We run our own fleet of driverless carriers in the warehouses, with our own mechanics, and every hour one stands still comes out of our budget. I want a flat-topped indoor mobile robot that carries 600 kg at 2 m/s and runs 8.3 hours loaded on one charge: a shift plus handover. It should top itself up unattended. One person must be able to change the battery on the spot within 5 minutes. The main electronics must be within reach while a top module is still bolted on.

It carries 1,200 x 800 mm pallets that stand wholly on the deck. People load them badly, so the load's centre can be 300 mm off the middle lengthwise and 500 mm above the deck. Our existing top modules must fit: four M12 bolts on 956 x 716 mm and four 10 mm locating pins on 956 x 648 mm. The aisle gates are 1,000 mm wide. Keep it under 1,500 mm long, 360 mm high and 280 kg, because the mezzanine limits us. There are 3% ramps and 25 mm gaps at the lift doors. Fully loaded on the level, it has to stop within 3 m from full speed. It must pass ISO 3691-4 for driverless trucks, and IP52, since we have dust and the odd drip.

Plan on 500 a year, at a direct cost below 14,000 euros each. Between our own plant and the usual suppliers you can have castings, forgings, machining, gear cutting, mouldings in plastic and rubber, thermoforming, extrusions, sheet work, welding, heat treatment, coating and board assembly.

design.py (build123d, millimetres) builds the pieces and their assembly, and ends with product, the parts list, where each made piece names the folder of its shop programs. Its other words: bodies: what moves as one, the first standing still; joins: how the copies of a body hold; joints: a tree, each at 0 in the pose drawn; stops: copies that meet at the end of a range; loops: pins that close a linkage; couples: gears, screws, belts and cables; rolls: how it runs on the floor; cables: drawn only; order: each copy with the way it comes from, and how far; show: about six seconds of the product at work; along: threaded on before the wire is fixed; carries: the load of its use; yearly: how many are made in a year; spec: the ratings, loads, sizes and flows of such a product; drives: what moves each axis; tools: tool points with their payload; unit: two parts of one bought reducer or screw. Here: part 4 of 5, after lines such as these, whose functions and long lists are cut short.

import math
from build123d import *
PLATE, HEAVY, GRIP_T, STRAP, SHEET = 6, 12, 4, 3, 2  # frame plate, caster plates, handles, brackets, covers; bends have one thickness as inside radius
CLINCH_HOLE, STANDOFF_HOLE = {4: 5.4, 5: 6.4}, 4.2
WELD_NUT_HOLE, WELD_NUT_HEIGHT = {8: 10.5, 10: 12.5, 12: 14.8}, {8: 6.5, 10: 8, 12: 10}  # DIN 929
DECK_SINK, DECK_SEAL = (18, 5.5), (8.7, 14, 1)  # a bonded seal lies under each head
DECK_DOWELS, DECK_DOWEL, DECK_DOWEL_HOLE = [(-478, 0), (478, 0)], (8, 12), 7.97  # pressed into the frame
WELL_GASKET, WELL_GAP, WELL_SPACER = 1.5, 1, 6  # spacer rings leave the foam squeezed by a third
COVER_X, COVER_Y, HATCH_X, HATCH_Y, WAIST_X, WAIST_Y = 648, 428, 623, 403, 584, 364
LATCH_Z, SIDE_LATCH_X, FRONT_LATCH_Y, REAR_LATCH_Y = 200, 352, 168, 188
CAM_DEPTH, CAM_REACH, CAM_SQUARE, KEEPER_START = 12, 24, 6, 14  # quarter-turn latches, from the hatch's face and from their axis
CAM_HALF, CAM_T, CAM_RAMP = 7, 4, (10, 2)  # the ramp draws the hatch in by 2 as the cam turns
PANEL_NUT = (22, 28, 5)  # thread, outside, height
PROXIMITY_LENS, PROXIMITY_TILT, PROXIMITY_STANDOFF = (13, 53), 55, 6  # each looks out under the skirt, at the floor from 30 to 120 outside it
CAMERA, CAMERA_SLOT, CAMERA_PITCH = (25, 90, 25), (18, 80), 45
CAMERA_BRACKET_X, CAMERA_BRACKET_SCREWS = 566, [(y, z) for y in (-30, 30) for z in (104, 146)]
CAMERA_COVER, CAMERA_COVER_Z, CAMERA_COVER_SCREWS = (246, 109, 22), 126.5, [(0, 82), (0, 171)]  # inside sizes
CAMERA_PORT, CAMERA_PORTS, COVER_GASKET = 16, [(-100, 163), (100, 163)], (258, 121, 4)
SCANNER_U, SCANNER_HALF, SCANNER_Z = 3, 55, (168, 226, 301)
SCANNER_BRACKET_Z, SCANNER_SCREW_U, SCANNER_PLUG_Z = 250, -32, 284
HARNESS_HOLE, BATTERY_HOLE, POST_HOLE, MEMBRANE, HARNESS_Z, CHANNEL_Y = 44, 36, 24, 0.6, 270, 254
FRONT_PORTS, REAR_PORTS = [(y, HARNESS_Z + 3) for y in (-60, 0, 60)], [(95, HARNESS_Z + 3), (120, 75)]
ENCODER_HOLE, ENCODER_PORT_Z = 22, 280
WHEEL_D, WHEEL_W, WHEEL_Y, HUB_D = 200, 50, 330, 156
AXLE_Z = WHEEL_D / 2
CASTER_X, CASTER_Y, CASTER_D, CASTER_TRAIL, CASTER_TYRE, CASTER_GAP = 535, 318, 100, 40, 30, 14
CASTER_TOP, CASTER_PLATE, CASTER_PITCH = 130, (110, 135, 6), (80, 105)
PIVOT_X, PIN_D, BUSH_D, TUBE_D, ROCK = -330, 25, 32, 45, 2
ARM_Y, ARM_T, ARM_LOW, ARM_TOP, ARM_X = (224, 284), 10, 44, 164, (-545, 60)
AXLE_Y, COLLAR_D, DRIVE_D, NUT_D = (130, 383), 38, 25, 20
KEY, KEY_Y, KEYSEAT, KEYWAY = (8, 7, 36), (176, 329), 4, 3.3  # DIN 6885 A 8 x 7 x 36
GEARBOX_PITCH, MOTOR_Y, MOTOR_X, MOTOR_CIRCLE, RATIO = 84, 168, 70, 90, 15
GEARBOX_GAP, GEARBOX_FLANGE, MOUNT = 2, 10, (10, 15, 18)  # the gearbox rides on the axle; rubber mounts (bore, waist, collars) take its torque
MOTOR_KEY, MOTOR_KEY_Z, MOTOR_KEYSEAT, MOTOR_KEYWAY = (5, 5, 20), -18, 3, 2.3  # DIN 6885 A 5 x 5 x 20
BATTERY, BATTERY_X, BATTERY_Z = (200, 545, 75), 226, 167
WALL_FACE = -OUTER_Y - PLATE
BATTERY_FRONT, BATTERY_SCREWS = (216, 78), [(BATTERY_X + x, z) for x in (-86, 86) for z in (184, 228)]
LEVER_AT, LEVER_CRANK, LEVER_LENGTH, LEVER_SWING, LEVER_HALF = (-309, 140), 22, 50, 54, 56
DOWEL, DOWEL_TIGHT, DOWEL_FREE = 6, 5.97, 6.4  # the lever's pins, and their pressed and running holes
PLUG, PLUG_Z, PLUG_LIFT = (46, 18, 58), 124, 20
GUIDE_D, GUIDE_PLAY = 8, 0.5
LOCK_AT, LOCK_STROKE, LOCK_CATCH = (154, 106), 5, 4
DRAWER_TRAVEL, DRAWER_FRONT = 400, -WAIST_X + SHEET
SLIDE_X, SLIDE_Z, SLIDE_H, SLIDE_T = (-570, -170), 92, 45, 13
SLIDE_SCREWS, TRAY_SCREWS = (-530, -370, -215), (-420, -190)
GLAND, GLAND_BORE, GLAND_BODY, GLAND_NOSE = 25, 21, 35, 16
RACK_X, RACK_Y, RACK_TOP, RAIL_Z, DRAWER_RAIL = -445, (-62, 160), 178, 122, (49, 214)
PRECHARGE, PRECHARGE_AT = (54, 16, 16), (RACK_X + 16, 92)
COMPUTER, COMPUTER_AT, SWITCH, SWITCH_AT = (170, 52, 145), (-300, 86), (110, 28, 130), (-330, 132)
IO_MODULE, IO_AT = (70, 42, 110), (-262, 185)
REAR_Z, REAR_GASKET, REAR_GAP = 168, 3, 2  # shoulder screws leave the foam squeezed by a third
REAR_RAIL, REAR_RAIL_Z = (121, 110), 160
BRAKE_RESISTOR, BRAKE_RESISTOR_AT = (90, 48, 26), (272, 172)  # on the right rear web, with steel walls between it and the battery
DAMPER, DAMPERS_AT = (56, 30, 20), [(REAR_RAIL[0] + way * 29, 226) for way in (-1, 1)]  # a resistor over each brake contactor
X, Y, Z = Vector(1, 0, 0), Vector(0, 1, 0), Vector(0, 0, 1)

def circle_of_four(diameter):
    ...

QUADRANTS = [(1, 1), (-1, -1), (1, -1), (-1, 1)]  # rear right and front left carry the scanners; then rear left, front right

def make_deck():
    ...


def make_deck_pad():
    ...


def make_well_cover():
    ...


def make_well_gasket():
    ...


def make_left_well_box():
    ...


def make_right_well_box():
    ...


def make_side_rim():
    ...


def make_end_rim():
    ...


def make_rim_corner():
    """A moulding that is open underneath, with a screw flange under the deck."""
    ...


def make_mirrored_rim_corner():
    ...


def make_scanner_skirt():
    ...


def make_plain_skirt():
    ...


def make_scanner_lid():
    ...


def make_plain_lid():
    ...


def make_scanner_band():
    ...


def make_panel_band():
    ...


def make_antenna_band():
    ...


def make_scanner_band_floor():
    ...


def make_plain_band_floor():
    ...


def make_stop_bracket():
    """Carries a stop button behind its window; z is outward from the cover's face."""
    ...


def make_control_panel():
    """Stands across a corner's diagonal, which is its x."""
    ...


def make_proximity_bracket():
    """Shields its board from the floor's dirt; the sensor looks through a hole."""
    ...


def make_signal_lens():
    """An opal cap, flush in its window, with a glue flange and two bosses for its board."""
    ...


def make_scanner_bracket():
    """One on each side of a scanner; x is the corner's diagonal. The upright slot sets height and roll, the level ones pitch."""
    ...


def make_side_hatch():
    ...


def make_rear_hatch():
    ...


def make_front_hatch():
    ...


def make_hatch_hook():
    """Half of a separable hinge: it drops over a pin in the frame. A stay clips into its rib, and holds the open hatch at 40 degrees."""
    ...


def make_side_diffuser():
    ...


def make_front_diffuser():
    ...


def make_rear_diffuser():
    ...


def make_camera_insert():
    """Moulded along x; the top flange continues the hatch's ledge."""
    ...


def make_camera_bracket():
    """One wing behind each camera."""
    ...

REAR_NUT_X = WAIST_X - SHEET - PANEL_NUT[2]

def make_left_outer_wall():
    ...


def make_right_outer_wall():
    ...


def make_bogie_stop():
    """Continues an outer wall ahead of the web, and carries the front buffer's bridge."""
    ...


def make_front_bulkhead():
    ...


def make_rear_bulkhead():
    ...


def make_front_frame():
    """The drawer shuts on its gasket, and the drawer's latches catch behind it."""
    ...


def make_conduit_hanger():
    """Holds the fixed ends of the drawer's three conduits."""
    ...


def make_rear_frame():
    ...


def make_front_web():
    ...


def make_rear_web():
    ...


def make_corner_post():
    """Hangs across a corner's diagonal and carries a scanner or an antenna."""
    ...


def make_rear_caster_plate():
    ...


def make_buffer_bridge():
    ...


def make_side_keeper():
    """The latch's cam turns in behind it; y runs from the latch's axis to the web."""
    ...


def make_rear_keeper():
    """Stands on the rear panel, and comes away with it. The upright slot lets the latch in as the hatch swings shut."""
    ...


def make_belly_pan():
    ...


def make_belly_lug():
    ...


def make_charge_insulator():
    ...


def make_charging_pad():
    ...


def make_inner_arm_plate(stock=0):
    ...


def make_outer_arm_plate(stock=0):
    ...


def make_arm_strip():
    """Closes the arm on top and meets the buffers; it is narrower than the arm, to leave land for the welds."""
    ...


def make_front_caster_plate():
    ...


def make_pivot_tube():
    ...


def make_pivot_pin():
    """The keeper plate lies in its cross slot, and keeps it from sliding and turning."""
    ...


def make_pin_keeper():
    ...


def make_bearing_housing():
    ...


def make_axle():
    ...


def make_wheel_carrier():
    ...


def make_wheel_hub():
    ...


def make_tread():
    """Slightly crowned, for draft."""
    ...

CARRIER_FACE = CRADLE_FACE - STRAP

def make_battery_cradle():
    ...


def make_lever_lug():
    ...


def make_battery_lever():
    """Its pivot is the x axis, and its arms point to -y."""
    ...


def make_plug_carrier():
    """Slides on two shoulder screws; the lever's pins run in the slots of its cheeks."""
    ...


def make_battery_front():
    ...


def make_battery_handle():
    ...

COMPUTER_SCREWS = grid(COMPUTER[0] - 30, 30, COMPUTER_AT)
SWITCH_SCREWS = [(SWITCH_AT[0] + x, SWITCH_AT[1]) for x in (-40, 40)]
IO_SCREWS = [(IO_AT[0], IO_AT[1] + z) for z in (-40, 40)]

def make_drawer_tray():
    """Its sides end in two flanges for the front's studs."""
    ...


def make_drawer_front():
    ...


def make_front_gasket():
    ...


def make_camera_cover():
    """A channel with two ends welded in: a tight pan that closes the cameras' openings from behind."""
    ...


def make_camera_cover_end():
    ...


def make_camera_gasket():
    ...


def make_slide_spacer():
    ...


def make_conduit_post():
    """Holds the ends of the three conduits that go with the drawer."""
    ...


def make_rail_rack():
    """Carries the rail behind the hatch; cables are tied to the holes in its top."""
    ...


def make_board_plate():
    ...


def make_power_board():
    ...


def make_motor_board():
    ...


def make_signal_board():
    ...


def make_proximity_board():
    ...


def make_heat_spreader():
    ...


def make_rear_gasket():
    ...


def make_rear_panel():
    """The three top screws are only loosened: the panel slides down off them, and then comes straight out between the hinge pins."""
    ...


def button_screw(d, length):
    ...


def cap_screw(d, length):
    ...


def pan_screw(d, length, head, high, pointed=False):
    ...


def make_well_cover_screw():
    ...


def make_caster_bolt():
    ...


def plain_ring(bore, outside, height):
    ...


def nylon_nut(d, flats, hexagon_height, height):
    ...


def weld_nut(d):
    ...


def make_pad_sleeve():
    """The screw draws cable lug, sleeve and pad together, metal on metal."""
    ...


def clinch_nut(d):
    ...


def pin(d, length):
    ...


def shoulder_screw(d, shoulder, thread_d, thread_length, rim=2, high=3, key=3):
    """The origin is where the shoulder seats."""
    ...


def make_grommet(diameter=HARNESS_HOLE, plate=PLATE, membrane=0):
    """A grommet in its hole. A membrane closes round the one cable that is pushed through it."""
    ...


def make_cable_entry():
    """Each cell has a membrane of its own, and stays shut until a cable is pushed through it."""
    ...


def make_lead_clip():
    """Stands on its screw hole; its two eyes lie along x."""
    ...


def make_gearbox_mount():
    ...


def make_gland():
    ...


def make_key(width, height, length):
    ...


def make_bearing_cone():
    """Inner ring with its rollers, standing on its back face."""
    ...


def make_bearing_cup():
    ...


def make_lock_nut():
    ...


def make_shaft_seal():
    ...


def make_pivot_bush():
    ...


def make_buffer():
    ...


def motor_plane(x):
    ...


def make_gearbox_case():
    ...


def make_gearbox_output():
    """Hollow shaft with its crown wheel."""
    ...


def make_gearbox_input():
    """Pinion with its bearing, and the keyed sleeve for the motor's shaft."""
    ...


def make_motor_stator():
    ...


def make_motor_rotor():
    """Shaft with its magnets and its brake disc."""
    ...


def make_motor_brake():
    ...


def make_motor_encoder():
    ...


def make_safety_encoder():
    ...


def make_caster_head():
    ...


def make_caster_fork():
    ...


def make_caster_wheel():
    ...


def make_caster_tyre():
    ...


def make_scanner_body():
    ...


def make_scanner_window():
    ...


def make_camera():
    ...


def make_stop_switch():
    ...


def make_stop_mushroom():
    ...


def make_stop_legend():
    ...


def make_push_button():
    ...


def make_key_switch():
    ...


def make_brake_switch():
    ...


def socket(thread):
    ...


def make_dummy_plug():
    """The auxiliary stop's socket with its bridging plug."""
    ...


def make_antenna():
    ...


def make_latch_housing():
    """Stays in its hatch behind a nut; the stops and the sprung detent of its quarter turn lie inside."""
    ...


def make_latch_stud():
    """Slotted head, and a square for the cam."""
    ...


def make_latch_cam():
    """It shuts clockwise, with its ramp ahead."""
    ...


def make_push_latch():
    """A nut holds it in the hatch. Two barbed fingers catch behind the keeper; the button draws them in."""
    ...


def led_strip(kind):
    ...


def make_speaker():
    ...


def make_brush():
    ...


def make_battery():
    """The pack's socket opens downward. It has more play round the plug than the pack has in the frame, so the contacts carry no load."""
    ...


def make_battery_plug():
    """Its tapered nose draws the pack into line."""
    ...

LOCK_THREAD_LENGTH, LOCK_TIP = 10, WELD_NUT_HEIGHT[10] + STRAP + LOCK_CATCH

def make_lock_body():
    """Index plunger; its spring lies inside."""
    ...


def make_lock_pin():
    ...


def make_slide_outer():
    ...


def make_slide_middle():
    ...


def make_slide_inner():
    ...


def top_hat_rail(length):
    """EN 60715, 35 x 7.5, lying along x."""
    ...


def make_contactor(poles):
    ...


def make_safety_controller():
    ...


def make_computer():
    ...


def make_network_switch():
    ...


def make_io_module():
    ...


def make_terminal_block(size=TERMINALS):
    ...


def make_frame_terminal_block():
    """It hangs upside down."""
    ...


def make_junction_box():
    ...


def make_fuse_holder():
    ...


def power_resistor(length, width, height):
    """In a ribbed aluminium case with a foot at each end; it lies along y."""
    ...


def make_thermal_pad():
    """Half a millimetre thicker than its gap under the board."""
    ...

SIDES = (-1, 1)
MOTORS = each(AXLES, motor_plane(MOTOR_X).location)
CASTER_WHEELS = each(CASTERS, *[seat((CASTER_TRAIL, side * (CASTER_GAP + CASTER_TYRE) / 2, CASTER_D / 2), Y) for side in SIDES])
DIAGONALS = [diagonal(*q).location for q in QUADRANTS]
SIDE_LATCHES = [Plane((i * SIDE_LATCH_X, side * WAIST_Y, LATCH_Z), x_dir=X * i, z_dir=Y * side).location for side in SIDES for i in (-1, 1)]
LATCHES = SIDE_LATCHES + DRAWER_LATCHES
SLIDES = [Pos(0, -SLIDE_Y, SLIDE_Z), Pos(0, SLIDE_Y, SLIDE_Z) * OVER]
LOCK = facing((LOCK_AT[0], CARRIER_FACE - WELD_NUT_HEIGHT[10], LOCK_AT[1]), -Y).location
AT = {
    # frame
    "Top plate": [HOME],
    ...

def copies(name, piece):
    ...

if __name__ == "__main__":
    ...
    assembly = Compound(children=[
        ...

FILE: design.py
        *copies("Left outer wall", make_left_outer_wall()),  # Left outer wall
        *copies("Right outer wall", make_right_outer_wall()),  # Right outer wall
        *copies("Bogie stop", make_bogie_stop()),  # Bogie stop
        *copies("Front bulkhead", make_front_bulkhead()),  # Front bulkhead
        *copies("Rear bulkhead", make_rear_bulkhead()),  # Rear bulkhead
        *copies("Rear frame", make_rear_frame()),  # Rear frame
        *copies("Front frame", make_front_frame()),  # Front frame
        *copies("Conduit hanger", make_conduit_hanger()),  # Conduit hanger
        *copies("Deck dowel", pin(*DECK_DOWEL)),  # Deck dowel
        *copies("Front web", make_front_web()),  # Front web
        *copies("Rear web", make_rear_web()),  # Rear web
        *copies("Corner post", make_corner_post()),  # Corner post
        *copies("Rear caster plate", make_rear_caster_plate()),  # Rear caster plate
        *copies("Buffer bridge", make_buffer_bridge()),  # Buffer bridge
        *copies("Side keeper", make_side_keeper()),  # Side keeper
        *copies("Rear keeper", make_rear_keeper()),  # Rear keeper
        *copies("Belly lug", make_belly_lug()),  # Belly lug
        *copies("Cable entry", make_cable_entry()),  # Cable entry
        *copies("Encoder grommet", make_grommet(ENCODER_HOLE, PLATE, MEMBRANE)),  # Encoder grommet
        *copies("Grommet", make_grommet()),  # Grommet
        *copies("Battery grommet", make_grommet(BATTERY_HOLE)),  # Battery grommet
        *copies("Post grommet", make_grommet(POST_HOLE)),  # Post grommet
        *copies("Belly pan", make_belly_pan()),  # Belly pan
        *copies("Belly screw with thread lock", button_screw(5, 8)),  # Belly screw with thread lock
        *copies("Charge insulator", make_charge_insulator()),  # Charge insulator
        *copies("Insulator screw", pan_screw(3.5, 9.5, 6.6, 2.9, pointed=True)),  # Insulator screw
        *copies("Charging pad", make_charging_pad()),  # Charging pad
        *copies("Pad sleeve", make_pad_sleeve()),  # Pad sleeve
        *copies("Charging pad screw with thread lock", button_screw(6, 16)),  # Charging pad screw with thread lock
        *copies("Pad brush", make_brush()),  # Pad brush
        *copies("Brush nut", clinch_nut(4)),  # Brush nut
        *copies("Brush screw", button_screw(4, 6)),  # Brush screw
        *copies("Inner arm plate", make_inner_arm_plate()),  # Inner arm plate
        *copies("Outer arm plate", make_outer_arm_plate()),  # Outer arm plate
        *copies("Arm strip", make_arm_strip()),  # Arm strip
        *copies("Front caster plate", make_front_caster_plate()),  # Front caster plate
        *copies("Pivot tube", make_pivot_tube()),  # Pivot tube
        *copies("Pivot bush", make_pivot_bush()),  # Pivot bush
        *copies("Pivot pin", make_pivot_pin()),  # Pivot pin
        *copies("Pin keeper", make_pin_keeper()),  # Pin keeper
        *copies("Keeper screw with thread lock", cap_screw(6, 10)),  # Keeper screw with thread lock
        *copies("Bogie buffer", make_buffer()),  # Bogie buffer
        *copies("Bearing housing", make_bearing_housing()),  # Bearing housing
        *copies("Housing screw with thread lock", cap_screw(8, 20)),  # Housing screw with thread lock
        *copies("Bearing cup", make_bearing_cup()),  # Bearing cup
        *copies("Bearing cone", make_bearing_cone()),  # Bearing cone
        *copies("Shaft seal", make_shaft_seal()),  # Shaft seal
        *copies("Axle", make_axle()),  # Axle
        *copies("Bearing lock nut", make_lock_nut()),  # Bearing lock nut
        *copies("Axle key", make_key(*KEY)),  # Axle key
        *copies("Wheel carrier", make_wheel_carrier()),  # Wheel carrier
        *copies("Axle washer", plain_ring(21, 37, 3)),  # Axle washer
        *copies("Axle nut", nylon_nut(NUT_D, 30, 18, 24)),  # Axle nut
        *copies("Wheel hub", make_wheel_hub()),  # Wheel hub
        *copies("Tread", make_tread()),  # Tread
        *copies("Wheel screw with thread lock", cap_screw(12, 30)),  # Wheel screw with thread lock
        *copies("Gearbox case", make_gearbox_case()),  # Gearbox case
        *copies("Gearbox output", make_gearbox_output()),  # Gearbox output
        *copies("Gearbox input", make_gearbox_input()),  # Gearbox input
        *copies("Gearbox mount", make_gearbox_mount()),  # Gearbox mount
        *copies("Gearbox screw with thread lock", shoulder_screw(MOUNT[0], GEARBOX_FLANGE + 2 * GEARBOX_GAP, 8, ARM_T, 3, 7, 5)),  # Gearbox screw with thread lock
        *copies("Dust ring", plain_ring(58, 70, GEARBOX_GAP + 1)),  # Dust ring
        *copies("Retaining washer", plain_ring(9, 36, 3)),  # Retaining washer
        *copies("Retaining screw with thread lock", cap_screw(8, 16)),  # Retaining screw with thread lock
        *copies("Motor key", make_key(*MOTOR_KEY)),  # Motor key
        *copies("Motor stator", make_motor_stator()),  # Motor stator
        *copies("Motor rotor", make_motor_rotor()),  # Motor rotor
        *copies("Motor brake", make_motor_brake()),  # Motor brake
        *copies("Motor encoder", make_motor_encoder()),  # Motor encoder
        *copies("Safety encoder", make_safety_encoder()),  # Safety encoder
        *copies("Motor screw with thread lock", cap_screw(5, 16)),  # Motor screw with thread lock
        *copies("Caster head", make_caster_head()),  # Caster head
        *copies("Caster fork", make_caster_fork()),  # Caster fork
        *copies("Caster wheel", make_caster_wheel()),  # Caster wheel
        *copies("Caster tyre", make_caster_tyre()),  # Caster tyre
        *copies("Caster bolt with thread lock", make_caster_bolt()),  # Caster bolt with thread lock
        *copies("Battery cradle", make_battery_cradle()),  # Battery cradle
        *copies("Lever lug", make_lever_lug()),  # Lever lug
        *copies("Cradle screw", button_screw(5, 8)),  # Cradle screw
        *copies("Lead clip", make_lead_clip()),  # Lead clip
        *copies("Clip screw", button_screw(5, 10)),  # Clip screw
        *copies("Plug carrier", make_plug_carrier()),  # Plug carrier
        *copies("Guide screw", shoulder_screw(GUIDE_D, STRAP + GUIDE_PLAY, 5, 8)),  # Guide screw
        *copies("Battery plug", make_battery_plug()),  # Battery plug
        *copies("Plug screw", cap_screw(3, 20)),  # Plug screw
        *copies("Lock weld nut", weld_nut(10)),  # Lock weld nut
        *copies("Lock pin body", make_lock_body()),  # Lock pin body
        *copies("Lock pin", make_lock_pin()),  # Lock pin
        *copies("Battery lever", make_battery_lever()),  # Battery lever
        *copies("Lever pin", pin(DOWEL, 12)),  # Lever pin
        *copies("Crank pin", pin(DOWEL, 8)),  # Crank pin
        *copies("Battery", make_battery()),  # Battery
        *copies("Battery front", make_battery_front()),  # Battery front
        *copies("Battery handle", make_battery_handle()),  # Battery handle
        *copies("Battery screw", button_screw(5, 12)),  # Battery screw
        *copies("Main fuse", make_fuse_holder()),  # Main fuse
        *copies("Fuse screw", button_screw(4, 8)),  # Fuse screw
        *copies("Heat spreader", make_heat_spreader()),  # Heat spreader
        *copies("Spreader screw", button_screw(5, 10)),  # Spreader screw
        *copies("Thermal pad", make_thermal_pad()),  # Thermal pad
        *copies("Board standoff", plain_ring(3, STANDOFF_HOLE, 8)),  # Board standoff
        *copies("Motor board", make_motor_board()),  # Motor board
        *copies("Board screw", button_screw(3, 6)),  # Board screw
        *copies("Rear rail", top_hat_rail(REAR_RAIL[1])),  # Rear rail
        *copies("Brake contactor", make_contactor(4)),  # Brake contactor
        *copies("Damping resistor", power_resistor(*DAMPER)),  # Damping resistor
        *copies("Damping resistor screw", button_screw(4, 8)),  # Damping resistor screw
        *copies("Brake resistor", power_resistor(*BRAKE_RESISTOR)),  # Brake resistor
        *copies("Resistor screw", button_screw(4, 6)),  # Resistor screw
        *copies("Rail screw", button_screw(4, 6)),  # Rail screw
        *copies("Rear gasket", make_rear_gasket()),  # Rear gasket
        *copies("Rear panel", make_rear_panel()),  # Rear panel
        *copies("Rear panel screw", shoulder_screw(5, REAR_GAP + SHEET, 4, PLATE)),  # Rear panel screw
        *copies("Brake release switch", make_brake_switch()),  # Brake release switch
        *copies("Small socket", socket(16)),  # Small socket
        *copies("Large socket", socket(22)),  # Large socket
        *copies("Auxiliary stop plug", make_dummy_plug()),  # Auxiliary stop plug
        *copies("Speaker", make_speaker()),  # Speaker
        *copies("Speaker screw", button_screw(4, 8)),  # Speaker screw
        *copies("Front gasket", make_front_gasket()),  # Front gasket
        *copies("Slide spacer", make_slide_spacer()),  # Slide spacer
        *copies("Slide outer", make_slide_outer()),  # Slide outer
        *copies("Slide middle", make_slide_middle()),  # Slide middle
        *copies("Slide inner", make_slide_inner()),  # Slide inner
        *copies("Slide screw", button_screw(4, 12)),  # Slide screw
        *copies("Drawer tray", make_drawer_tray()),  # Drawer tray
        *copies("Tray screw with thread lock", button_screw(4, 6)),  # Tray screw with thread lock
        *copies("Drawer front", make_drawer_front()),  # Drawer front
        *copies("Front stud", pin(4, 10)),  # Front stud
        *copies("Front nut", nylon_nut(4, 7, 3.2, 5)),  # Front nut
        *copies("Rail rack", make_rail_rack()),  # Rail rack
        *copies("Board plate", make_board_plate()),  # Board plate
        *copies("Conduit post", make_conduit_post()),  # Conduit post
        *copies("Conduit gland", make_gland()),  # Conduit gland
        *copies("Gland nut", plain_ring(GLAND, 33, 5)),  # Gland nut
        *copies("Rack screw", button_screw(4, 8)),  # Rack screw
        *copies("Precharge resistor", power_resistor(*PRECHARGE)),  # Precharge resistor
        *copies("Terminal nut", clinch_nut(4)),  # Terminal nut
        *copies("Rail nut", clinch_nut(4)),  # Rail nut
        *copies("Drawer rail", top_hat_rail(DRAWER_RAIL[1])),  # Drawer rail
        *copies("Torque-off contactor", make_contactor(3)),  # Torque-off contactor
        *copies("Safety controller", make_safety_controller()),  # Safety controller
        *copies("Computer", make_computer()),  # Computer
        *copies("Network switch", make_network_switch()),  # Network switch
        *copies("IO module", make_io_module()),  # IO module
        *copies("Unit screw", button_screw(4, 8)),  # Unit screw
        *copies("Power board", make_power_board()),  # Power board
        *copies("Terminal block", make_terminal_block()),  # Terminal block
        *copies("Frame terminal block", make_frame_terminal_block()),  # Frame terminal block
        *copies("Terminal screw", button_screw(4, 8)),  # Terminal screw
        *copies("Junction box", make_junction_box()),  # Junction box
        *copies("Junction screw", button_screw(4, 8)),  # Junction screw
        *copies("Front hatch", make_front_hatch()),  # Front hatch
        *copies("Hatch stud", pin(4, 10)),  # Hatch stud
        *copies("Hatch nut", nylon_nut(4, 7, 3.2, 5)),  # Hatch nut
        *copies("Camera insert", make_camera_insert()),  # Camera insert
        *copies("Insert screw", pan_screw(2.9, 9.5, 5.5, 2.4, pointed=True)),  # Insert screw
        *copies("Camera bracket", make_camera_bracket()),  # Camera bracket
        *copies("Bracket standoff", plain_ring(3, STANDOFF_HOLE, -DRAWER_FRONT - CAMERA_BRACKET_X)),  # Bracket standoff
        *copies("Depth camera", make_camera()),  # Depth camera
        *copies("Camera screw", button_screw(3, 6)),  # Camera screw
        *copies("Camera gasket", make_camera_gasket()),  # Camera gasket
        *copies("Cover standoff", plain_ring(3, STANDOFF_HOLE, CAMERA_COVER[2])),  # Cover standoff
        *copies("Camera cover", make_camera_cover()),  # Camera cover
        *copies("Camera cover end", make_camera_cover_end()),  # Camera cover end
        *copies("Camera grommet", make_grommet(CAMERA_PORT, SHEET, MEMBRANE)),  # Camera grommet
        *copies("Camera cover screw", button_screw(3, 6)),  # Camera cover screw
        *copies("Scanner bracket", make_scanner_bracket()),  # Scanner bracket
        *copies("Scanner body", make_scanner_body()),  # Scanner body
        *copies("Scanner window", make_scanner_window()),  # Scanner window
        *copies("Post screw", button_screw(5, 8)),  # Post screw
        *copies("Scanner screw", button_screw(5, 12)),  # Scanner screw
        *copies("Scanner skirt", make_scanner_skirt()),  # Scanner skirt
        *copies("Plain skirt", make_plain_skirt()),  # Plain skirt
        *copies("Scanner lid", make_scanner_lid()),  # Scanner lid
        *copies("Plain lid", make_plain_lid()),  # Plain lid
        *copies("Scanner band", make_scanner_band()),  # Scanner band
        *copies("Panel band", make_panel_band()),  # Panel band
        *copies("Antenna band", make_antenna_band()),  # Antenna band
        *copies("Scanner band floor", make_scanner_band_floor()),  # Scanner band floor
        *copies("Plain band floor", make_plain_band_floor()),  # Plain band floor
        *copies("Skirt nut", clinch_nut(5)),  # Skirt nut
        *copies("Band nut", clinch_nut(5)),  # Band nut
        *copies("Cover screw", button_screw(5, 12)),  # Cover screw
        *copies("Proximity bracket", make_proximity_bracket()),  # Proximity bracket
        *copies("Proximity standoff", plain_ring(2.5, STANDOFF_HOLE, PROXIMITY_STANDOFF)),  # Proximity standoff
        *copies("Proximity board", make_proximity_board()),  # Proximity board
        *copies("Proximity screw", pan_screw(2.5, 5, 5, 2.1)),  # Proximity screw
        *copies("Signal lens", make_signal_lens()),  # Signal lens
        *copies("Signal board", make_signal_board()),  # Signal board
        *copies("Signal board screw", pan_screw(2.2, 6.5, 4.2, 1.8, pointed=True)),  # Signal board screw
        *copies("Stop bracket", make_stop_bracket()),  # Stop bracket
        *copies("Stop legend", make_stop_legend()),  # Stop legend
        *copies("Emergency stop switch", make_stop_switch()),  # Emergency stop switch
        *copies("Emergency stop button", make_stop_mushroom()),  # Emergency stop button
        *copies("Control panel", make_control_panel()),  # Control panel
        *copies("Panel foot nut", clinch_nut(4)),  # Panel foot nut
        *copies("Panel foot screw", button_screw(4, 6)),  # Panel foot screw
        *copies("Push button", make_push_button()),  # Push button
        *copies("Key switch", make_key_switch()),  # Key switch
        *copies("Antenna", make_antenna()),  # Antenna
        *copies("Large panel nut", plain_ring(*PANEL_NUT)),  # Large panel nut
        *copies("Small panel nut", plain_ring(16, 22, 4)),  # Small panel nut
        *copies("Side hatch", make_side_hatch()),  # Side hatch
        *copies("Latch housing", make_latch_housing()),  # Latch housing
        *copies("Latch stud", make_latch_stud()),  # Latch stud
        *copies("Latch nut", plain_ring(16, 22, 4)),  # Latch nut
        *copies("Latch cam", make_latch_cam()),  # Latch cam
        *copies("Cam screw with thread lock", button_screw(4, 8)),  # Cam screw with thread lock
        *copies("Rear hatch", make_rear_hatch()),  # Rear hatch
        *copies("Hatch hook", make_hatch_hook()),  # Hatch hook
        *copies("Hinge pin", shoulder_screw(6, 7, 5, 5)),  # Hinge pin
        *copies("Rear latch", make_push_latch()),  # Rear latch
        *copies("Rear latch nut", plain_ring(*PANEL_NUT)),  # Rear latch nut
        *copies("Side LED strip", led_strip("side")),  # Side LED strip
        *copies("Front LED strip", led_strip("front")),  # Front LED strip
        *copies("Rear LED strip", led_strip("rear")),  # Rear LED strip
        *copies("Side diffuser", make_side_diffuser()),  # Side diffuser
        *copies("Front diffuser", make_front_diffuser()),  # Front diffuser
        *copies("Rear diffuser", make_rear_diffuser()),  # Rear diffuser
        *copies("Deck", make_deck()),  # Deck
        *copies("Deck seal", plain_ring(*DECK_SEAL)),  # Deck seal
        *copies("Deck screw with thread lock", button_screw(8, 20)),  # Deck screw with thread lock
        *copies("Side rim", make_side_rim()),  # Side rim
        *copies("End rim", make_end_rim()),  # End rim
        *copies("Rim corner", make_rim_corner()),  # Rim corner
        *copies("Mirrored rim corner", make_mirrored_rim_corner()),  # Mirrored rim corner
        *copies("Rim screw", button_screw(4, 8)),  # Rim screw
        *copies("Left well box", make_left_well_box()),  # Left well box
        *copies("Right well box", make_right_well_box()),  # Right well box
        *copies("Well box screw", button_screw(4, 8)),  # Well box screw
        *copies("Well gasket", make_well_gasket()),  # Well gasket
        *copies("Well spacer", plain_ring(3.2, WELL_SPACER, WELL_GAP)),  # Well spacer
        *copies("Well cover", make_well_cover()),  # Well cover
        *copies("Well cover screw", make_well_cover_screw()),  # Well cover screw
        *copies("Deck pad", make_deck_pad()),  # Deck pad
    ])


# ---------------------------------------------------------------- pieces

STEEL, SHEET_STEEL, ALUMINIUM = "mild steel S235", "steel DC01", "aluminium 5052-H32"
FRAME_PAINT, COVER_PAINT, ZINC = "#3a3c3f paint", "#94969a paint", "zinc steel"

MADE = [
    (STEEL, FRAME_PAINT, "Top plate, Inner wall, Left outer wall, Right outer wall, Front bulkhead, Rear bulkhead, Rear frame, Front frame, Front web, Rear web, Corner post, "
                         "Conduit hanger, Rear caster plate, Buffer bridge, Side keeper, Rear keeper, Belly lug, Bogie stop"),
    (STEEL, ZINC, "Inner arm plate, Outer arm plate, Arm strip, Front caster plate, Pivot tube, Pin keeper, Lever lug, Battery lever, Battery handle"),
    (SHEET_STEEL, FRAME_PAINT, "Belly pan, Rear panel, Left well box, Right well box, Scanner bracket"),
    (SHEET_STEEL, ZINC, "Battery cradle, Plug carrier, Battery front, Drawer tray, Drawer front, Rail rack, Board plate, Conduit post"),
    (ALUMINIUM, COVER_PAINT, "Scanner skirt, Plain skirt, Scanner lid, Plain lid, Scanner band, Panel band, Antenna band, Scanner band floor, Plain band floor, "
                             "Proximity bracket, Stop bracket, Side hatch, Front hatch, Rear hatch, Hatch hook"),
    (ALUMINIUM, "black paint", "Control panel, Camera bracket, Camera cover, Camera cover end"),
    (ALUMINIUM, "#76777a paint", "Well cover"),
    (ALUMINIUM, "aluminium", "Heat spreader, Slide spacer"),
    ("aluminium 6061-T6", "#b8b8bc paint", "Deck"),
    ("case-hardening steel 16MnCr5", "steel", "Pivot pin"),
    ("alloy steel 42CrMo4", "blackened steel", "Axle"),
    ("steel C45", "blackened steel", "Bearing housing, Wheel carrier"),
    ("cast iron", "#b4b6b8 paint", "Wheel hub"),
    ("rubber", "#0f8f45 plastic", "Tread"),
    ("rubber EPDM", "#5c5d60 rubber", "Deck pad"),
    ("foam", "black rubber", "Well gasket, Rear gasket, Front gasket, Camera gasket"),  # closed-cell EPDM, drawn before it is squeezed
    ("ABS", "#2e2f31 plastic", "Side rim, End rim, Rim corner, Mirrored rim corner"),
    ("ABS", "#94969a plastic", "Camera insert"),
    ("PC", "white plastic", "Signal lens"),
    ("PC", "#19e6f5 plastic", "Side diffuser, Front diffuser, Rear diffuser"),
    ("acetal (POM)", "black plastic", "Charge insulator"),
    ("copper", "copper", "Charging pad"),
    ("FR4", "green plastic", "Power board, Motor board, Signal board, Proximity board"),
]

# Screws "with thread lock" are bought with a locking patch; the others that go into metal take a drop of medium thread lock, which is not listed
STANDARD = {
    "ISO7380 M3x6": "Board screw, Camera screw, Camera cover screw",
    "ISO7380 M4x6": "Brush screw, Rail screw, Resistor screw, Panel foot screw, Tray screw with thread lock",
    "ISO7380 M4x8": "Speaker screw, Unit screw, Terminal screw, Junction screw, Rim screw, Well box screw, Fuse screw, Rack screw, Damping resistor screw, Cam screw with thread lock",
    "ISO7380 M4x12": "Slide screw",
    "ISO7380 M5x8": "Belly screw with thread lock, Cradle screw, Post screw",
    "ISO7380 M5x10": "Spreader screw, Clip screw",
    "ISO7380 M5x12": "Battery screw, Scanner screw, Cover screw",
    "ISO7380 M6x16": "Charging pad screw with thread lock",
    "ISO7380 M8x20": "Deck screw with thread lock",
    "ISO4762 M3x20": "Plug screw",
    "ISO4762 M5x16": "Motor screw with thread lock",
    "ISO4762 M6x10": "Keeper screw with thread lock",
    "ISO4762 M8x20": "Housing screw with thread lock",
    "ISO4762 M8x16": "Retaining screw with thread lock",
    "ISO4762 M12x30": "Wheel screw with thread lock",
    "ISO4017 M10x16": "Caster bolt with thread lock",
    "ISO10642 M3x10": "Well cover screw",
    "ISO7045 M2.5x5": "Proximity screw",
    "TAPPING 2.2x6.5": "Signal board screw",
    "TAPPING 2.9x9.5": "Insert screw",
    "TAPPING 3.5x9.5": "Insulator screw",
    "ISO10511 M20x1.5": "Axle nut",
    "ISO7089 M20": "Axle washer",
    "ISO10511 M4": "Hatch nut, Front nut",
    "ISO2338 6x8": "Crank pin",
    "ISO2338 6x12": "Lever pin",
    "ISO2338 8x12": "Deck dowel",
    "CLINCH M5": "Skirt nut, Band nut",
    "CLINCH M4": "Panel foot nut, Brush nut, Terminal nut, Rail nut",
    "STANDOFF M3x8": "Board standoff",
    "STANDOFF M3x16": "Bracket standoff",
    "STANDOFF M3x22": "Cover standoff",
    "STANDOFF M2.5x6": "Proximity standoff",
    "STUD M4x10": "Hatch stud, Front stud",
}

PITCH = {3: 0.5, 4: 0.7, 5: 0.8, 6: 1, 8: 1.25, 10: 1, 12: 1.75, 16: 1, 20: 1.5, 22: 1.5, 25: 1.5, 30: 1.5}


def thread(d, start, way, length, male=False):
    return {"male": male, "d": d, "pitch": PITCH[d], "from": list(Vector(start)), "to": list(Vector(start) + way * length)}


def bought(name, finish, material, grams, threads=(), **more):
    return {"bought": name, "finish": finish, "material": material, "grams": grams, **({"threads": list(threads)} if threads else {}), **more}


def in_panel(name, finish, material, grams, d):
    return bought(name, finish, material, grams, [thread(d, (0, 0, 0), -Z, 13, male=True)])


def welded_on(d, finish, grams):
    return bought(f"hexagon weld nut DIN 929 M{d}x{PITCH[d]}", finish, "steel", grams, [thread(d, (0, 0, 0), Z, WELD_NUT_HEIGHT[d])])


MOTOR = "brushless servo motor 48 V 400 W 3000 rpm 1.27 N m, with 3.2 N m spring brake, Hall sensors, encoder and safety encoder"
GEARBOX = "bevel-helical gearbox 15:1, 60 N m, 90 N m for emergency stops, hollow shaft 25"
CASTER = "twin-wheel swivel castor 100 mm, 350 kg, polyurethane"
SLIDE = "three-member ball slide 45 x 400, 45 kg"
PACK = "lithium-ion battery 48 V 45 Ah, 117 cells 21700, 35 A charge, 70 A peak, with protection board, thermistors, CAN and charge-allowed contact"
SCANNER = "safety laser scanner 270 degrees, 24 V 7 W"
STOP = "emergency stop button 22 mm, twist release, 2 NC"
TAPER = "taper roller bearing 32006, 30 x 55 x 17"
PLUNGER = "index plunger M10x1, pin 5, with spring"
LATCH = "quarter-turn latch M16, slotted, with stops and detent"
LARGE_NUT = bought("panel nut M22x1.5", "black plastic", "PA6", 2, [thread(22, (0, 0, 0), Z, PANEL_NUT[2])])

UNITS = {
    "Cable entry": bought("cable entry grommet 44 x 6 with 9 membranes for 3 to 8 mm, IP65", "black rubber", "rubber", 11),
    "Encoder grommet": bought("membrane cable grommet 22 x 6", "black rubber", "rubber", 2),
    "Camera grommet": bought("membrane cable grommet 16 x 2", "black rubber", "rubber", 1),
    "Conduit gland": bought("straight fitting M25x1.5 for corrugated conduit NW 23, with strain relief", "black plastic", "PA6", 12, [thread(GLAND, (0, 0, 0), -Z, 12, male=True)]),
    "Gland nut": bought("lock nut M25x1.5", "black plastic", "PA6", 3, [thread(GLAND, (0, 0, 0), Z, 5)]),
    "Lead clip": bought("rubber-lined twin cable clip 2 x 7", ZINC, "steel", 12),
    "Deck seal": bought("bonded seal washer 8.7 x 14 x 1", ZINC, "steel", 0.7),
    "Grommet": bought("open cable grommet 44 x 6", "black rubber", "rubber", 5),
    "Battery grommet": bought("open cable grommet 36 x 6", "black rubber", "rubber", 4),
    "Post grommet": bought("open cable grommet 24 x 6", "black rubber", "rubber", 3),
    "Deck weld nut": welded_on(8, FRAME_PAINT, 6),
    "Module weld nut": welded_on(12, FRAME_PAINT, 16),
    "Lock weld nut": welded_on(10, ZINC, 11),
    "Well spacer": bought("spacer ring 3.2 x 6 x 1", "stainless steel", "stainless steel 304", 0.2),
    "Pad sleeve": bought("flanged sleeve 6.4 x 9 x 8", "brass", "brass", 4),
    "Pad brush": bought("strip brush 200", "black plastic", "PA6", 20),
    "Pivot bush": bought("flanged plain bush 25 E7 x 32 x 25, graphite-plugged", "bronze", "phosphor bronze", 82),
    "Bogie buffer": bought("rubber buffer 30 x 20 with M8 stud", "black rubber", "rubber", 30, [thread(8, (0, 0, 0), -Z, 12, male=True)]),
    "Bearing cup": bought(TAPER, "steel", "steel", 55),
    "Bearing cone": bought(TAPER, "steel", "steel", 115),
    "Shaft seal": bought("radial shaft seal 38 x 55 x 7", "black rubber", "rubber NBR", 14),
    "Bearing lock nut": bought("self-locking bearing nut KM6, M30x1.5", "steel", "steel", 43, [thread(30, (0, 0, 0), Z, 7)]),
    "Axle key": bought("parallel key DIN 6885 A 8x7x36", "steel", "steel", 15),
    "Gearbox case": bought(GEARBOX, "#4a5a6a paint", "aluminium", 2400, [thread(5, motor_plane(MOTOR_X).from_local_coords(p), -X, 8) for p in circle_of_four(MOTOR_CIRCLE)]),
    "Gearbox output": bought(GEARBOX, "steel", "steel", 970),
    "Gearbox input": bought(GEARBOX, "steel", "steel", 170),
    "Motor key": bought("parallel key DIN 6885 A 5x5x20", "steel", "steel", 4),
    "Gearbox mount": bought("collared rubber mount 10 x 15 x 14, 70 Shore A", "black rubber", "rubber NBR", 2),
    "Gearbox screw with thread lock": bought("shoulder screw 10 x 14, M8, with thread lock", "blackened steel", "steel", 22, [thread(8, (0, 0, 0), -Z, ARM_T, male=True)]),
    "Dust ring": bought("closed-cell foam ring 58 x 70 x 3, adhesive", "black rubber", "foam", 1),
    "Retaining washer": bought("shaft end washer 9 x 36 x 3", ZINC, "steel", 22),
    "Motor stator": bought(MOTOR, "black paint", "aluminium", 1700),
    "Motor rotor": bought(MOTOR, "steel", "steel", 750),
    "Motor brake": bought(MOTOR, "steel", "steel", 700),
    "Motor encoder": bought(MOTOR, "black plastic", "PA6", 90),
    "Safety encoder": bought(MOTOR, "yellow plastic", "PA6", 120),
    "Caster head": bought(CASTER, ZINC, "steel", 1000),
    "Caster fork": bought(CASTER, ZINC, "steel", 900),
    "Caster wheel": bought(CASTER, "aluminium", "aluminium", 280),
    "Caster tyre": bought(CASTER, "#b5796b plastic", "TPU", 100),
    "Guide screw": bought("shoulder screw 8 x 3.5, M5, with thread lock", "steel", "steel", 5, [thread(5, (0, 0, 0), -Z, 8, male=True)]),
    "Rear panel screw": bought("shoulder screw 5 x 4, M4", "steel", "steel", 3, [thread(4, (0, 0, 0), -Z, PLATE, male=True)]),
    "Hinge pin": bought("shoulder screw 6 x 7, M5", "steel", "steel", 4, [thread(5, (0, 0, 0), -Z, 5, male=True)]),
    "Battery plug": bought("two-pole battery connector 120 A with 5 signal contacts", "#24262b plastic", "PC", 90),
    "Lock pin body": bought(PLUNGER, "steel", "steel", 20, [thread(10, (0, 0, 0), -Z, LOCK_THREAD_LENGTH, male=True)]),
    "Lock pin": bought(PLUNGER, "grey plastic", "steel", 15),
    "Battery": bought(PACK, "#33363a paint", "aluminium", 13500, [thread(5, (x, WALL_FACE, z), Y, 12) for x, z in BATTERY_SCREWS]),
    "Thermal pad": bought("thermal gap pad 200 x 24 x 4.5", "#8fa6c4 rubber", "silicone", 50),
    "Main fuse": bought("bolt-down fuse 50 A 58 V in a covered holder with a minus stud", "black plastic", "PA6", 70),
    "Brake resistor": bought("braking resistor 3.3 ohm 100 W, 1 kW for 5 s, IP65, with thermal cut-out 130 C", "aluminium", "aluminium", 160),
    "Damping resistor": bought("damping resistor 3 x 2.2 ohm in star, 30 W, 250 W for 5 s", "aluminium", "aluminium", 50),
    "Precharge resistor": bought("precharge resistor 22 ohm 25 W", "aluminium", "aluminium", 16),
    "Rear rail": bought("top-hat rail 35 x 7.5 x 110", ZINC, "steel", 37),
    "Drawer rail": bought("top-hat rail 35 x 7.5 x 214", ZINC, "steel", 72),
    "Brake contactor": bought("contactor 4-pole, 2 NO and 2 NC, 40 A, coil 24 V with varistor, mirror contact", "#b9bbb8 plastic", "PA6", 420),
    "Torque-off contactor": bought("contactor 3-pole 40 A, coil 24 V with varistor, mirror contact", "#b9bbb8 plastic", "PA6", 420),
    "Safety controller": bought("modular safety controller 24 V 8 W, with speed monitor and two force-guided relay outputs", "#d9c520 plastic", "PC", 620),
    "Computer": bought("fanless computer 24 V 35 W with WiFi and 3 Ethernet ports", "aluminium", "aluminium", 1700, [thread(4, (x - COMPUTER_AT[0], y - COMPUTER_AT[1], 0), Z, 8) for x, y in COMPUTER_SCREWS]),
    "Network switch": bought("Ethernet switch, 5 ports, 24 V 3 W", "#3c3f44 paint", "steel", 380, [thread(4, (x - SWITCH_AT[0], 0, 0), Z, 8) for x, _ in SWITCH_SCREWS]),
    "IO module": bought("Ethernet I/O module 24 V, 6 in, 6 out", "#24262b plastic", "PC", 220, [thread(4, (0, z - IO_AT[1], 0), Z, 8) for _, z in IO_SCREWS]),
    "Terminal block": bought("modular connector block for 57 A, signals, Ethernet and coax", "#24262b plastic", "PA6", 340),
    "Frame terminal block": bought("modular connector block for 57 A, signals, Ethernet and coax, two rows", "#24262b plastic", "PA6", 520),
    "Junction box": bought("junction box with 12 keyed sockets", "#24262b plastic", "PA6", 90),
    "Slide outer": bought(SLIDE, ZINC, "steel", 330),
    "Slide middle": bought(SLIDE, ZINC, "steel", 300),
    "Slide inner": bought(SLIDE, ZINC, "steel", 220, [thread(4, (x, SLIDE_T, 0), -Y, 2) for x in TRAY_SCREWS]),
    "Brake release switch": in_panel("selector switch 22 mm, 4 NO and 2 NC", "black plastic", "PA6", 30, 22),

    "Small socket": in_panel("circular panel socket M16", "nickel", "brass", 22, 16),
    "Large socket": in_panel("circular panel socket M22", "nickel", "brass", 45, 22),
    "Auxiliary stop plug": in_panel("circular panel socket M16 with bridging plug", "nickel", "brass", 45, 16),
    "Speaker": bought("speaker 8 ohm 10 W, IP65", "black plastic", "ABS", 140),
    "Depth camera": bought("depth camera 90 x 25 x 25, USB 5 V", "#55585c paint", "aluminium", 72, [thread(3, (0, way * CAMERA_PITCH / 2, 0), Z, 5) for way in (-1, 1)]),
    "Latch housing": bought(LATCH, "stainless steel", "stainless steel 304", 14, [thread(16, (0, 0, 0), -Z, CAM_DEPTH - 0.5, male=True)]),
    "Latch stud": bought(LATCH, "stainless steel", "stainless steel 304", 15, [thread(4, (0, 0, -CAM_DEPTH - CAM_T + 0.1), Z, 9)]),
    "Latch nut": bought("panel nut M16x1", "nickel", "brass", 6, [thread(16, (0, 0, 0), Z, 4)]),
    "Latch cam": bought("ramped cam 24 for quarter-turn latch, square 6", ZINC, "steel", 11),
    "Rear latch": bought("push-button latch M22x1.5", "#55585c plastic", "PA6", 6, [thread(22, (0, 0, 0), -Z, WAIST_X - REAR_NUT_X, male=True)]),
    "Rear latch nut": LARGE_NUT,
    "Scanner body": bought(SCANNER, "#d9c520 paint", "aluminium", 950, [thread(5, (SCANNER_SCREW_U, way * SCANNER_HALF, SCANNER_BRACKET_Z + z), Y * -way, 10) for way in (-1, 1) for z in (-10, 10)]),
    "Scanner window": bought(SCANNER, "#0c0c0e plastic", "PC", 200),
    "Stop legend": bought("yellow legend plate 37 x 52", "#f0c419 plastic", "PC", 2),
    "Emergency stop switch": in_panel(STOP, "black plastic", "PA6", 30, 22),
    "Emergency stop button": bought(STOP, "#ee3a2a plastic", "PA6", 8),
    "Push button": in_panel("ring-lit push button 22 mm, 24 V, 2 NO", "stainless steel", "stainless steel 304", 30, 22),
    "Key switch": in_panel("key switch 22 mm, 3 positions, 4 NO", "stainless steel", "stainless steel 304", 35, 22),
    "Antenna": in_panel("panel antenna 2.4 and 5 GHz, M16", "black plastic", "ASA", 12, 16),
    "Large panel nut": LARGE_NUT,
    "Small panel nut": bought("panel nut M16x1", "nickel", "brass", 6, [thread(16, (0, 0, 0), Z, 4)]),
    "Side LED strip": bought("RGB LED strip 24 V 6 W, 662 long, adhesive", "white plastic", "PET", 20),
    "Front LED strip": bought("RGB LED strip 24 V 3 W, 296 long, adhesive", "white plastic", "PET", 9),
    "Rear LED strip": bought("RGB LED strip 24 V 3 W, 332 long, adhesive", "white plastic", "PET", 10),
}

PIECES = {
    **{name: {"folder": name.lower().replace(" ", "_"), "material": material, "finish": finish} for material, finish, names in MADE for name in names.split(", ")},
    **{name: {"bought": size} for size, names in STANDARD.items() for name in names.split(", ")},
    **UNITS,
}


def every(names, part=0, of=1):
    """The copies of these pieces, or one of several equal shares of them."""
    return [f"{name}-{k + 1}" for name in names.split(", ") for k in range(part * len(AT[name]) // of, (part + 1) * len(AT[name]) // of)]


def numbers(name, *which):
    return [f"{name}-{k}" for k in which]


def place_of(copy):
    name, _, number = copy.rpartition("-")
    return AT[name][int(number) - 1]


# ---------------------------------------------------------------- bodies and joints

HANDS = ("left", "right")
CORNERS = ("rear right", "front left", "rear left", "front right")
SKIRTS, LIDS = every("Scanner skirt, Plain skirt"), every("Scanner lid, Plain lid")
BAND_WALLS, BAND_FLOORS = every("Scanner band, Panel band, Antenna band"), every("Scanner band floor, Plain band floor")
FRONT_CASTER = (1, 3)  # the corners of the left and the right bogie

BODIES, JOINTS = {"chassis": []}, []


def joint(name, kind, parent, members, at, axis, **more):
    BODIES[name] = members
    JOINTS.append({"name": name, "type": kind, "on": parent, "moves": name, "at": list(at), "axis": list(axis), **more})


def latch_joint(name, parent, k):
    """A quarter turn anticlockwise swings the cam off its keeper."""
    share = lambda names: every(names, k, len(LATCHES))
    BODIES[parent] += share("Latch housing, Latch nut")
    joint(name, "hinge", parent, share("Latch stud, Latch cam, Cam screw with thread lock"), LATCHES[k].position, LATCHES[k].z_axis.direction, range=[0, 90], holds_by=share("Latch housing, Latch stud"))


for k, (hand, side) in enumerate(zip(HANDS, SIDES)):
    joint(f"{hand} bogie", "hinge", "chassis", every(
        "Inner arm plate, Outer arm plate, Arm strip, Front caster plate, Pivot tube, Pivot bush, Bearing housing, Housing screw with thread lock, Bearing cup, Shaft seal, Gearbox case, "
        "Gearbox mount, Gearbox screw with thread lock, Dust ring, Motor stator, Motor brake, Motor encoder, Safety encoder, Motor screw with thread lock", k, 2) + every("Caster head, Caster bolt with thread lock", FRONT_CASTER[k], 4),
        (PIVOT_X, side * CHANNEL_Y, AXLE_Z), Y, range=[-ROCK, ROCK], holds_by="load")
    joint(f"{hand} wheel", "hinge", f"{hand} bogie", every(
        "Axle, Bearing cone, Bearing lock nut, Axle key, Wheel carrier, Axle washer, Axle nut, Wheel hub, Tread, Wheel screw with thread lock, Gearbox output, Retaining washer, Retaining screw with thread lock", k, 2), (0, side * WHEEL_Y, AXLE_Z), Y)
    joint(f"{hand} rotor", "hinge", f"{hand} bogie", every("Motor rotor, Gearbox input, Motor key", k, 2), (MOTOR_X, side * MOTOR_Y, AXLE_Z), X)
for k, (corner, (i, j)) in enumerate(zip(CORNERS, QUADRANTS)):
    joint(f"{corner} swivel", "hinge", "chassis" if i > 0 else f"{HANDS[j > 0]} bogie", every("Caster fork", k, 4), (i * CASTER_X, j * CASTER_Y, CASTER_TOP), Z)
    for twin, hand in enumerate(HANDS, 2 * k):
        joint(f"{corner} caster, {hand} wheel", "hinge", f"{corner} swivel", every("Caster wheel, Caster tyre", twin, 8), CASTER_WHEELS[twin].position, Y)

DRAWER_OPEN, HATCH_OPEN = {f"{hand} drawer latch": 90 for hand in HANDS}, [{f"{hand} hatch, {end} latch": 90 for end in ("front", "rear")} for hand in HANDS]
STAGES_OUT, HATCH_AWAY = {f"{hand} slide stage": DRAWER_TRAVEL / 2 for hand in HANDS}, BATTERY[1] + 20
# Each slide's members move freely and in any order; here the middle ones run out first
joint("left slide stage", "slide", "chassis", ["Slide middle-1"], SLIDES[0].position, -X, range=[0, DRAWER_TRAVEL / 2], after=DRAWER_OPEN)
joint("right slide stage", "slide", "chassis", ["Slide middle-2"], SLIDES[1].position, -X, range=[0, DRAWER_TRAVEL / 2], after={**DRAWER_OPEN, "left slide stage": DRAWER_TRAVEL / 2})
joint("drawer", "slide", "left slide stage", every(
    "Slide inner, Drawer tray, Tray screw with thread lock, Drawer front, Rail rack, Board plate, Terminal nut, Rail nut, Drawer rail, Torque-off contactor, Safety controller, Computer, Network switch, IO module, Unit screw, "
    "Power board, Front hatch, Hatch stud, Hatch nut, Camera insert, Insert screw, Camera bracket, Bracket standoff, Depth camera, Camera screw, Front LED strip, Front diffuser, "
    "Conduit post, Rack screw, Precharge resistor, Camera gasket, Cover standoff, Camera cover, Camera cover end, Camera grommet, Camera cover screw, Front stud, Front nut, Terminal block")
    + every("Board standoff, Board screw, Rail screw, Conduit gland, Gland nut, Resistor screw", 1, 2) + every("Terminal screw", 0, 2), (SLIDE_X[0], 0, SLIDE_Z), -X, range=[0, DRAWER_TRAVEL / 2], after={**DRAWER_OPEN, **STAGES_OUT})
for k, (hand, side) in enumerate(zip(HANDS, SIDES)):
    latch_joint(f"{hand} drawer latch", "drawer", len(SIDE_LATCHES) + k)
    joint(f"{hand} hatch", "slide", "chassis", every("Side hatch, Side LED strip, Side diffuser", k, 2), (0, side * WAIST_Y, LATCH_Z), Y * side,  # lifted off by hand
          range=[0, HATCH_AWAY], comes_out=True, after=HATCH_OPEN[k])
    for n, latch in enumerate(HATCH_OPEN[k], 2 * k):
        latch_joint(latch, f"{hand} hatch", n)
joint("battery lever", "hinge", "chassis", every("Battery lever, Crank pin"), (BATTERY_X, *LEVER_AT), X, range=[0, LEVER_SWING], after={"lock pin": LOCK_STROKE}, holds_by=["Lock pin-1", "Battery cradle-1"])
joint("battery plug", "slide", "chassis", every("Plug carrier, Battery plug, Plug screw, Lock weld nut, Lock pin body"), (BATTERY_X, CARRIER_FACE, PLUG_Z), -Z, range=[0, PLUG_LIFT], after={"lock pin": LOCK_STROKE})
joint("lock pin", "slide", "battery plug", every("Lock pin"), LOCK.position, -Y, range=[0, LOCK_STROKE])
joint("battery", "slide", "chassis", every("Battery, Battery front, Battery handle, Battery screw"), (BATTERY_X, WALL_FACE, BATTERY_Z), -Y,
      range=[0, BATTERY[1] + 10], comes_out=True, after={**HATCH_OPEN[0], "left hatch": HATCH_AWAY, "lock pin": LOCK_STROKE, "battery lever": LEVER_SWING})

# ---------------------------------------------------------------- joins


def joined(kind, firsts, seconds):
    """Joins each of the first copies to its share of the second ones."""
    firsts, seconds = (every(names) if isinstance(names, str) else names for names in (firsts, seconds))
    return [[first, seconds[k * len(seconds) // len(firsts)], kind] for k, first in enumerate(firsts)]


OUTER_WALLS = "Left outer wall, Right outer wall"
JOINS = [
    # frame and bogies: MAG fillet welds, unbroken round the two sealed bays
    *joined("weld", f"Inner wall, {OUTER_WALLS}, Front bulkhead, Rear bulkhead, Rear frame, Front frame, Front web, Rear web, Corner post, Conduit hanger", "Top plate"),
    *[join for name in ("Front bulkhead", "Rear bulkhead", "Rear frame", "Front frame") for join in joined("weld", "Inner wall", name)],
    *[join for name in ("Front web", "Rear web", "Rear caster plate", "Buffer bridge", "Belly lug") for join in joined("weld", name, "Inner wall")],
    *[join for name in ("Front web", "Rear web", numbers("Buffer bridge", 2, 4)) for join in joined("weld", name, OUTER_WALLS)],
    *joined("weld", numbers("Buffer bridge", 1, 3), "Bogie stop"), *joined("weld", "Bogie stop", "Front web"),
    *joined("weld", "Rear caster plate", "Rear web"),
    *joined("weld", "Side keeper", ["Front web-1", "Rear web-1", "Front web-2", "Rear web-2"]),
    *[join for name in ("Pivot tube", "Arm strip", "Front caster plate") for plate in ("Inner arm plate", "Outer arm plate") for join in joined("weld", name, plate)],
    # weld nuts: projection welds
    *joined("weld", "Deck weld nut, Module weld nut", "Top plate"), *joined("weld", "Lock weld nut", "Plug carrier"),
    # sheet metal: TIG stitches, ground flush where they show
    *joined("weld", LIDS, SKIRTS), *joined("weld", "Proximity bracket", SKIRTS), *joined("weld", BAND_FLOORS, BAND_WALLS), *joined("weld", "Stop bracket", BAND_WALLS),
    *joined("weld", "Hatch hook", "Rear hatch"), *joined("weld", "Board plate, Conduit post", "Drawer tray"), *joined("weld", "Rear keeper", "Rear panel"),
    *joined("weld", "Lever lug", "Battery cradle"), *joined("weld", "Battery handle", "Battery front"),
    *joined("weld", "Camera cover end", "Camera cover"),  # all round, dust-tight
    # bearings, bushes, pins and self-clinching parts
    *joined("press", "Pivot bush", "Pivot tube"), *joined("press", "Bearing cup", "Bearing housing"), *joined("press", "Shaft seal", "Bearing housing"), *joined("press", "Bearing cone", "Axle"),
    *joined("press", "Deck dowel", "Top plate"), *joined("press", "Lever pin", "Lever lug"), *joined("press", "Crank pin", "Battery lever"),
    *joined("press", "Skirt nut", SKIRTS), *joined("press", "Band nut", BAND_WALLS), *joined("press", "Panel foot nut", "Control panel"), *joined("press", "Proximity standoff", "Proximity bracket"),
    *joined("press", "Board standoff", "Heat spreader, Board plate"), *joined("press", "Bracket standoff, Cover standoff, Front stud", "Drawer front"), *joined("press", "Hatch stud", "Front hatch"),
    *joined("press", "Brush nut", "Belly pan"), *joined("press", "Terminal nut", "Drawer tray"), *joined("press", "Rail nut", "Rail rack"),
    *joined("overmould", "Tread", "Wheel hub"), *joined("snap", "Brake contactor", "Rear rail"), *joined("snap", "Torque-off contactor, Safety controller", "Drawer rail"),
    *joined("snap", "Cable entry", ["Inner wall-1"] * 2 + ["Inner wall-2"] * 2 + ["Front bulkhead-1"] * len(FRONT_PORTS) + ["Rear bulkhead-1"] * len(REAR_PORTS)),
    *joined("snap", "Rear latch", "Rear keeper"),
    # contact adhesive; lenses and diffusers sit on 0.5 acrylic foam tape, whose thickness is not drawn
    *joined("glue", "Deck pad", "Deck"), *joined("glue", "Well gasket", "Well cover"), *joined("glue", "Well spacer", "Well cover"), *joined("glue", "Rear gasket", "Rear frame"), *joined("glue", "Thermal pad", "Heat spreader"),
    *joined("glue", "Signal lens", BAND_WALLS),
    *joined("glue", "Front gasket", "Front frame"), *joined("glue", "Camera gasket", "Drawer front"), *joined("glue", "Dust ring", "Bearing housing"),
    *[join for end in ("Side", "Front", "Rear") for name in ("LED strip", "diffuser") for join in joined("glue", f"{end} {name}", f"{end} hatch")],
]

# ---------------------------------------------------------------- order of assembly


def put(names, way, travel):
    """One step for each copy, from one way."""
    return [{"put": [copy], "from": list(way), "travel": travel} for copy in (every(names) if isinstance(names, str) else names)]


def unit(names, way, travel):
    """The parts of one bought unit, in one step."""
    return [{"put": names, "from": list(way), "travel": travel}]


def fit(names, travel=25, sense=1):
    """Screws, nuts and inserts come along their own z; those that point alike share a step."""
    steps = {}
    for copy in every(names) if isinstance(names, str) else names:
        way = tuple(round(v * sense, 5) + 0.0 for v in place_of(copy).z_axis.direction)
        steps.setdefault((copy.rpartition("-")[0], way), []).append(copy)
    return [{"put": names, "from": list(way), "travel": travel} for (_, way), names in steps.items()]


def start(*names):
    return [{"put": list(names)}]


def group(name, steps, way=None, travel=0, **more):
    """Built on the bench, then put in as one."""
    return [{"group": name, "steps": steps}, {"put": [f"@{name}"], **({"from": list(way), "travel": travel} if way else {}), **more}]


def frame_steps():
    """Each side is tabbed together flat on the bench; then all stands upside down in the top plate's slots, and is welded."""
    steps = start("Top plate-1") + fit("Deck weld nut, Module weld nut") + put("Conduit hanger, Corner post", -Z, 140)
    for k, (hand, side) in enumerate(zip(HANDS, SIDES)):
        share = lambda names: every(names, k, 2)
        wall = start(*share("Inner wall")) + put(share("Belly lug"), Y * -side, 20) + put(share("Buffer bridge, Rear caster plate") + [every(OUTER_WALLS)[k]], Y * side, 20)
        steps += group(f"{hand} side", wall, -Z, 280)
        for n, (web, way) in enumerate((("Front web", X), ("Rear web", -X))):
            steps += group(f"{hand} {web.lower()}", start(*share(web)) + put([share("Side keeper")[n]], way, 20), -Z, 280)
        steps += put(share("Bogie stop"), Y * side, 20)
    return steps + put("Front bulkhead, Rear bulkhead, Front frame, Rear frame", -Z, 280)


def bogie_steps(k):
    out, share = Y * SIDES[k], lambda names: every(names, k, 2)
    (inner_cup, outer_cup), (inner_cone, outer_cone), (inner_bush, outer_bush) = share("Bearing cup"), share("Bearing cone"), share("Pivot bush")
    arm = start(*share("Inner arm plate")) + put(share("Pivot tube, Outer arm plate"), out, 70) + put(share("Arm strip"), Z, 30) + put(share("Front caster plate"), -Z, 40)
    cartridge = start(*share("Bearing housing")) + unit([outer_cup, outer_cone], out, 30) + put(share("Shaft seal"), out, 15) + put(share("Axle"), out, 180)
    cartridge += unit([inner_cup, inner_cone], -out, 130) + put(share("Bearing lock nut"), -out, 110) + put(share("Axle key"), X, 12)
    steps = group(f"{HANDS[k]} arm", arm) + put([inner_bush], -out, 30) + put([outer_bush], out, 30)
    steps += group(f"{HANDS[k]} bearing cartridge", cartridge, out, 170) + fit(share("Housing screw with thread lock"))
    gearbox = start(*share("Gearbox case, Gearbox output, Gearbox input")) + fit(share("Gearbox mount"), 16, -1)
    motor = start(*share("Motor stator, Motor rotor, Motor brake, Motor encoder, Safety encoder")) + put(share("Motor key"), MOTORS[k].x_axis.direction, 10)
    steps += fit(share("Dust ring"), 110) + group(f"{HANDS[k]} gearbox", gearbox, -out, 110) + fit(share("Gearbox screw with thread lock, Retaining washer, Retaining screw with thread lock"), 30)
    steps += group(f"{HANDS[k]} motor", motor, X, 40) + fit(share("Motor screw with thread lock"), 45)
    return group(f"{HANDS[k]} bogie", steps + caster_steps(FRONT_CASTER[k]), -Z, 200) + put(share("Pivot pin"), out, 110) + put(share("Pin keeper"), -Z, 10) + fit(share("Keeper screw with thread lock"))


def caster_steps(k):
    return unit(every("Caster head, Caster fork, Caster wheel, Caster tyre", k, 4), -Z, 40) + fit(every("Caster bolt with thread lock", k, 4))


def wheel_steps(k):
    out, share = Y * SIDES[k], lambda names: every(names, k, 2)
    wheel = start(*share("Wheel hub")) + put(share("Tread"), out, 60)
    return put(share("Wheel carrier, Axle washer, Axle nut"), out, 90) + group(f"{HANDS[k]} wheel", wheel, out, 90) + fit(share("Wheel screw with thread lock"), 35)


def corner_steps(k):
    """Each cover is welded, coated and fitted out on the bench, and pushed on along its diagonal."""
    (i, j), share = QUADRANTS[k], lambda names: every(names, k, 4)
    out, stop = (X * i + Y * j).normalized(), numbers("Large panel nut", k + 1)
    skirt = start(SKIRTS[k]) + fit(share("Skirt nut"), 8) + put([LIDS[k]], Z, 30)
    for n in (2 * k, 2 * k + 1):
        skirt += group(f"proximity bracket {n + 1}", start(f"Proximity bracket-{n + 1}") + fit(every("Proximity standoff", n, 8), 10, -1), -Z, 50)
    skirt += fit(share("Proximity board"), 15, -1) + fit(share("Proximity screw"))
    band = start(BAND_WALLS[k]) + fit(share("Band nut"), 8) + put([BAND_FLOORS[k]], -Z, 30) + put(share("Stop bracket"), Z, 70)
    band += fit(share("Signal lens, Signal board"), 15, -1) + fit(share("Signal board screw"), 10) + fit(share("Stop legend"), 20)
    band += unit(share("Emergency stop switch, Emergency stop button"), Y * j, 60) + fit(stop, 45)
    if CORNERS[k] == "rear left":
        panel = start("Control panel-1") + fit("Panel foot nut", 8) + fit("Push button, Key switch", 40) + fit(numbers("Large panel nut", 5, 6, 7, 8), 35)
        band += group("control panel", panel, Z, 80) + fit("Panel foot screw")
    if CORNERS[k] == "front right":
        band += fit(["Antenna-1", "Small panel nut-6"])
    return group(f"{CORNERS[k]} skirt", skirt, out, 230) + group(f"{CORNERS[k]} band", band, out, 230) + fit(share("Cover screw"))


def latch_steps(*which):
    """They are fitted on the bench; a hatch then goes on with its cams turned open."""
    steps = []
    for k in which:
        share, out = lambda names: every(names, k, len(LATCHES)), LATCHES[k].z_axis.direction
        steps += unit(share("Latch housing, Latch stud"), out, 20) + put(share("Latch nut, Latch cam, Cam screw with thread lock"), -out, 20)
    return steps


def scanner_steps(k):
    share, out = lambda names: every(names, k, 2), DIAGONALS[k].x_axis.direction
    scanner = start(*share("Scanner body, Scanner window")) + put(share("Scanner bracket"), -out, 50) + fit(share("Scanner screw"))
    return group(f"{CORNERS[k]} scanner", scanner, out, 150) + fit(share("Post screw"))


def status_band(end, k=0, of=1):
    way = place_of(every(f"{end} diffuser", k, of)[0]).y_axis.direction
    return put(every(f"{end} LED strip, {end} diffuser", k, of), way, 50)


BELLY = start("Belly pan-1") + fit("Brush nut", 8) + put("Charge insulator", Z, 30) + fit("Insulator screw") + put("Charging pad, Pad brush", -Z, 20) + fit("Pad sleeve, Charging pad screw with thread lock, Brush screw")
CRADLE = start("Battery cradle-1") + put("Lever lug", -Y, 50)
PLUG_CARRIER = start("Plug carrier-1") + fit("Lock weld nut") + unit(every("Lock pin body, Lock pin"), -Y, 30)
MOTOR_CARRIER = start("Heat spreader-1") + fit(every("Board standoff", 0, 2), 12, -1) + fit("Thermal pad, Motor board") + fit(every("Board screw", 0, 2))
REAR_PANEL_STEPS = start("Rear panel-1") + put("Rear keeper", X, 30) + fit(["Brake release switch-1", "Small socket-1", "Small socket-2", "Large panel nut-9", "Small panel nut-1", "Small panel nut-2"], 30)
REAR_HATCH = start("Rear hatch-1") + put("Hatch hook", -X, 50) + status_band("Rear") + fit("Rear latch, Rear latch nut")
RACK = (
    start("Rail rack-1") + fit("Rail nut", 8) + put("Drawer rail", -X, 20) + fit(every("Rail screw", 1, 2)) + fit("Safety controller, Torque-off contactor", 10)
    + fit("Precharge resistor") + fit(every("Resistor screw", 1, 2)))
DRAWER_FRONT_STEPS = (
    start("Drawer front-1") + fit("Front stud, Bracket standoff, Cover standoff", 24, -1)
    + group("front hatch", start("Front hatch-1") + fit("Hatch stud", 14, -1) + status_band("Front"), -X, 60) + fit("Hatch nut") + put("Camera insert", -X, 60) + fit("Insert screw")
    + group("cameras", start("Camera bracket-1") + fit("Depth camera") + fit(every("Camera screw", 0, 2)), X, 60) + fit(every("Camera screw", 1, 2)) + fit("Camera gasket", 40)
    + group("camera cover", start("Camera cover-1") + put("Camera cover end", -X, 25) + fit("Camera grommet", 10), X, 40) + fit("Camera cover screw") + latch_steps(4, 5))
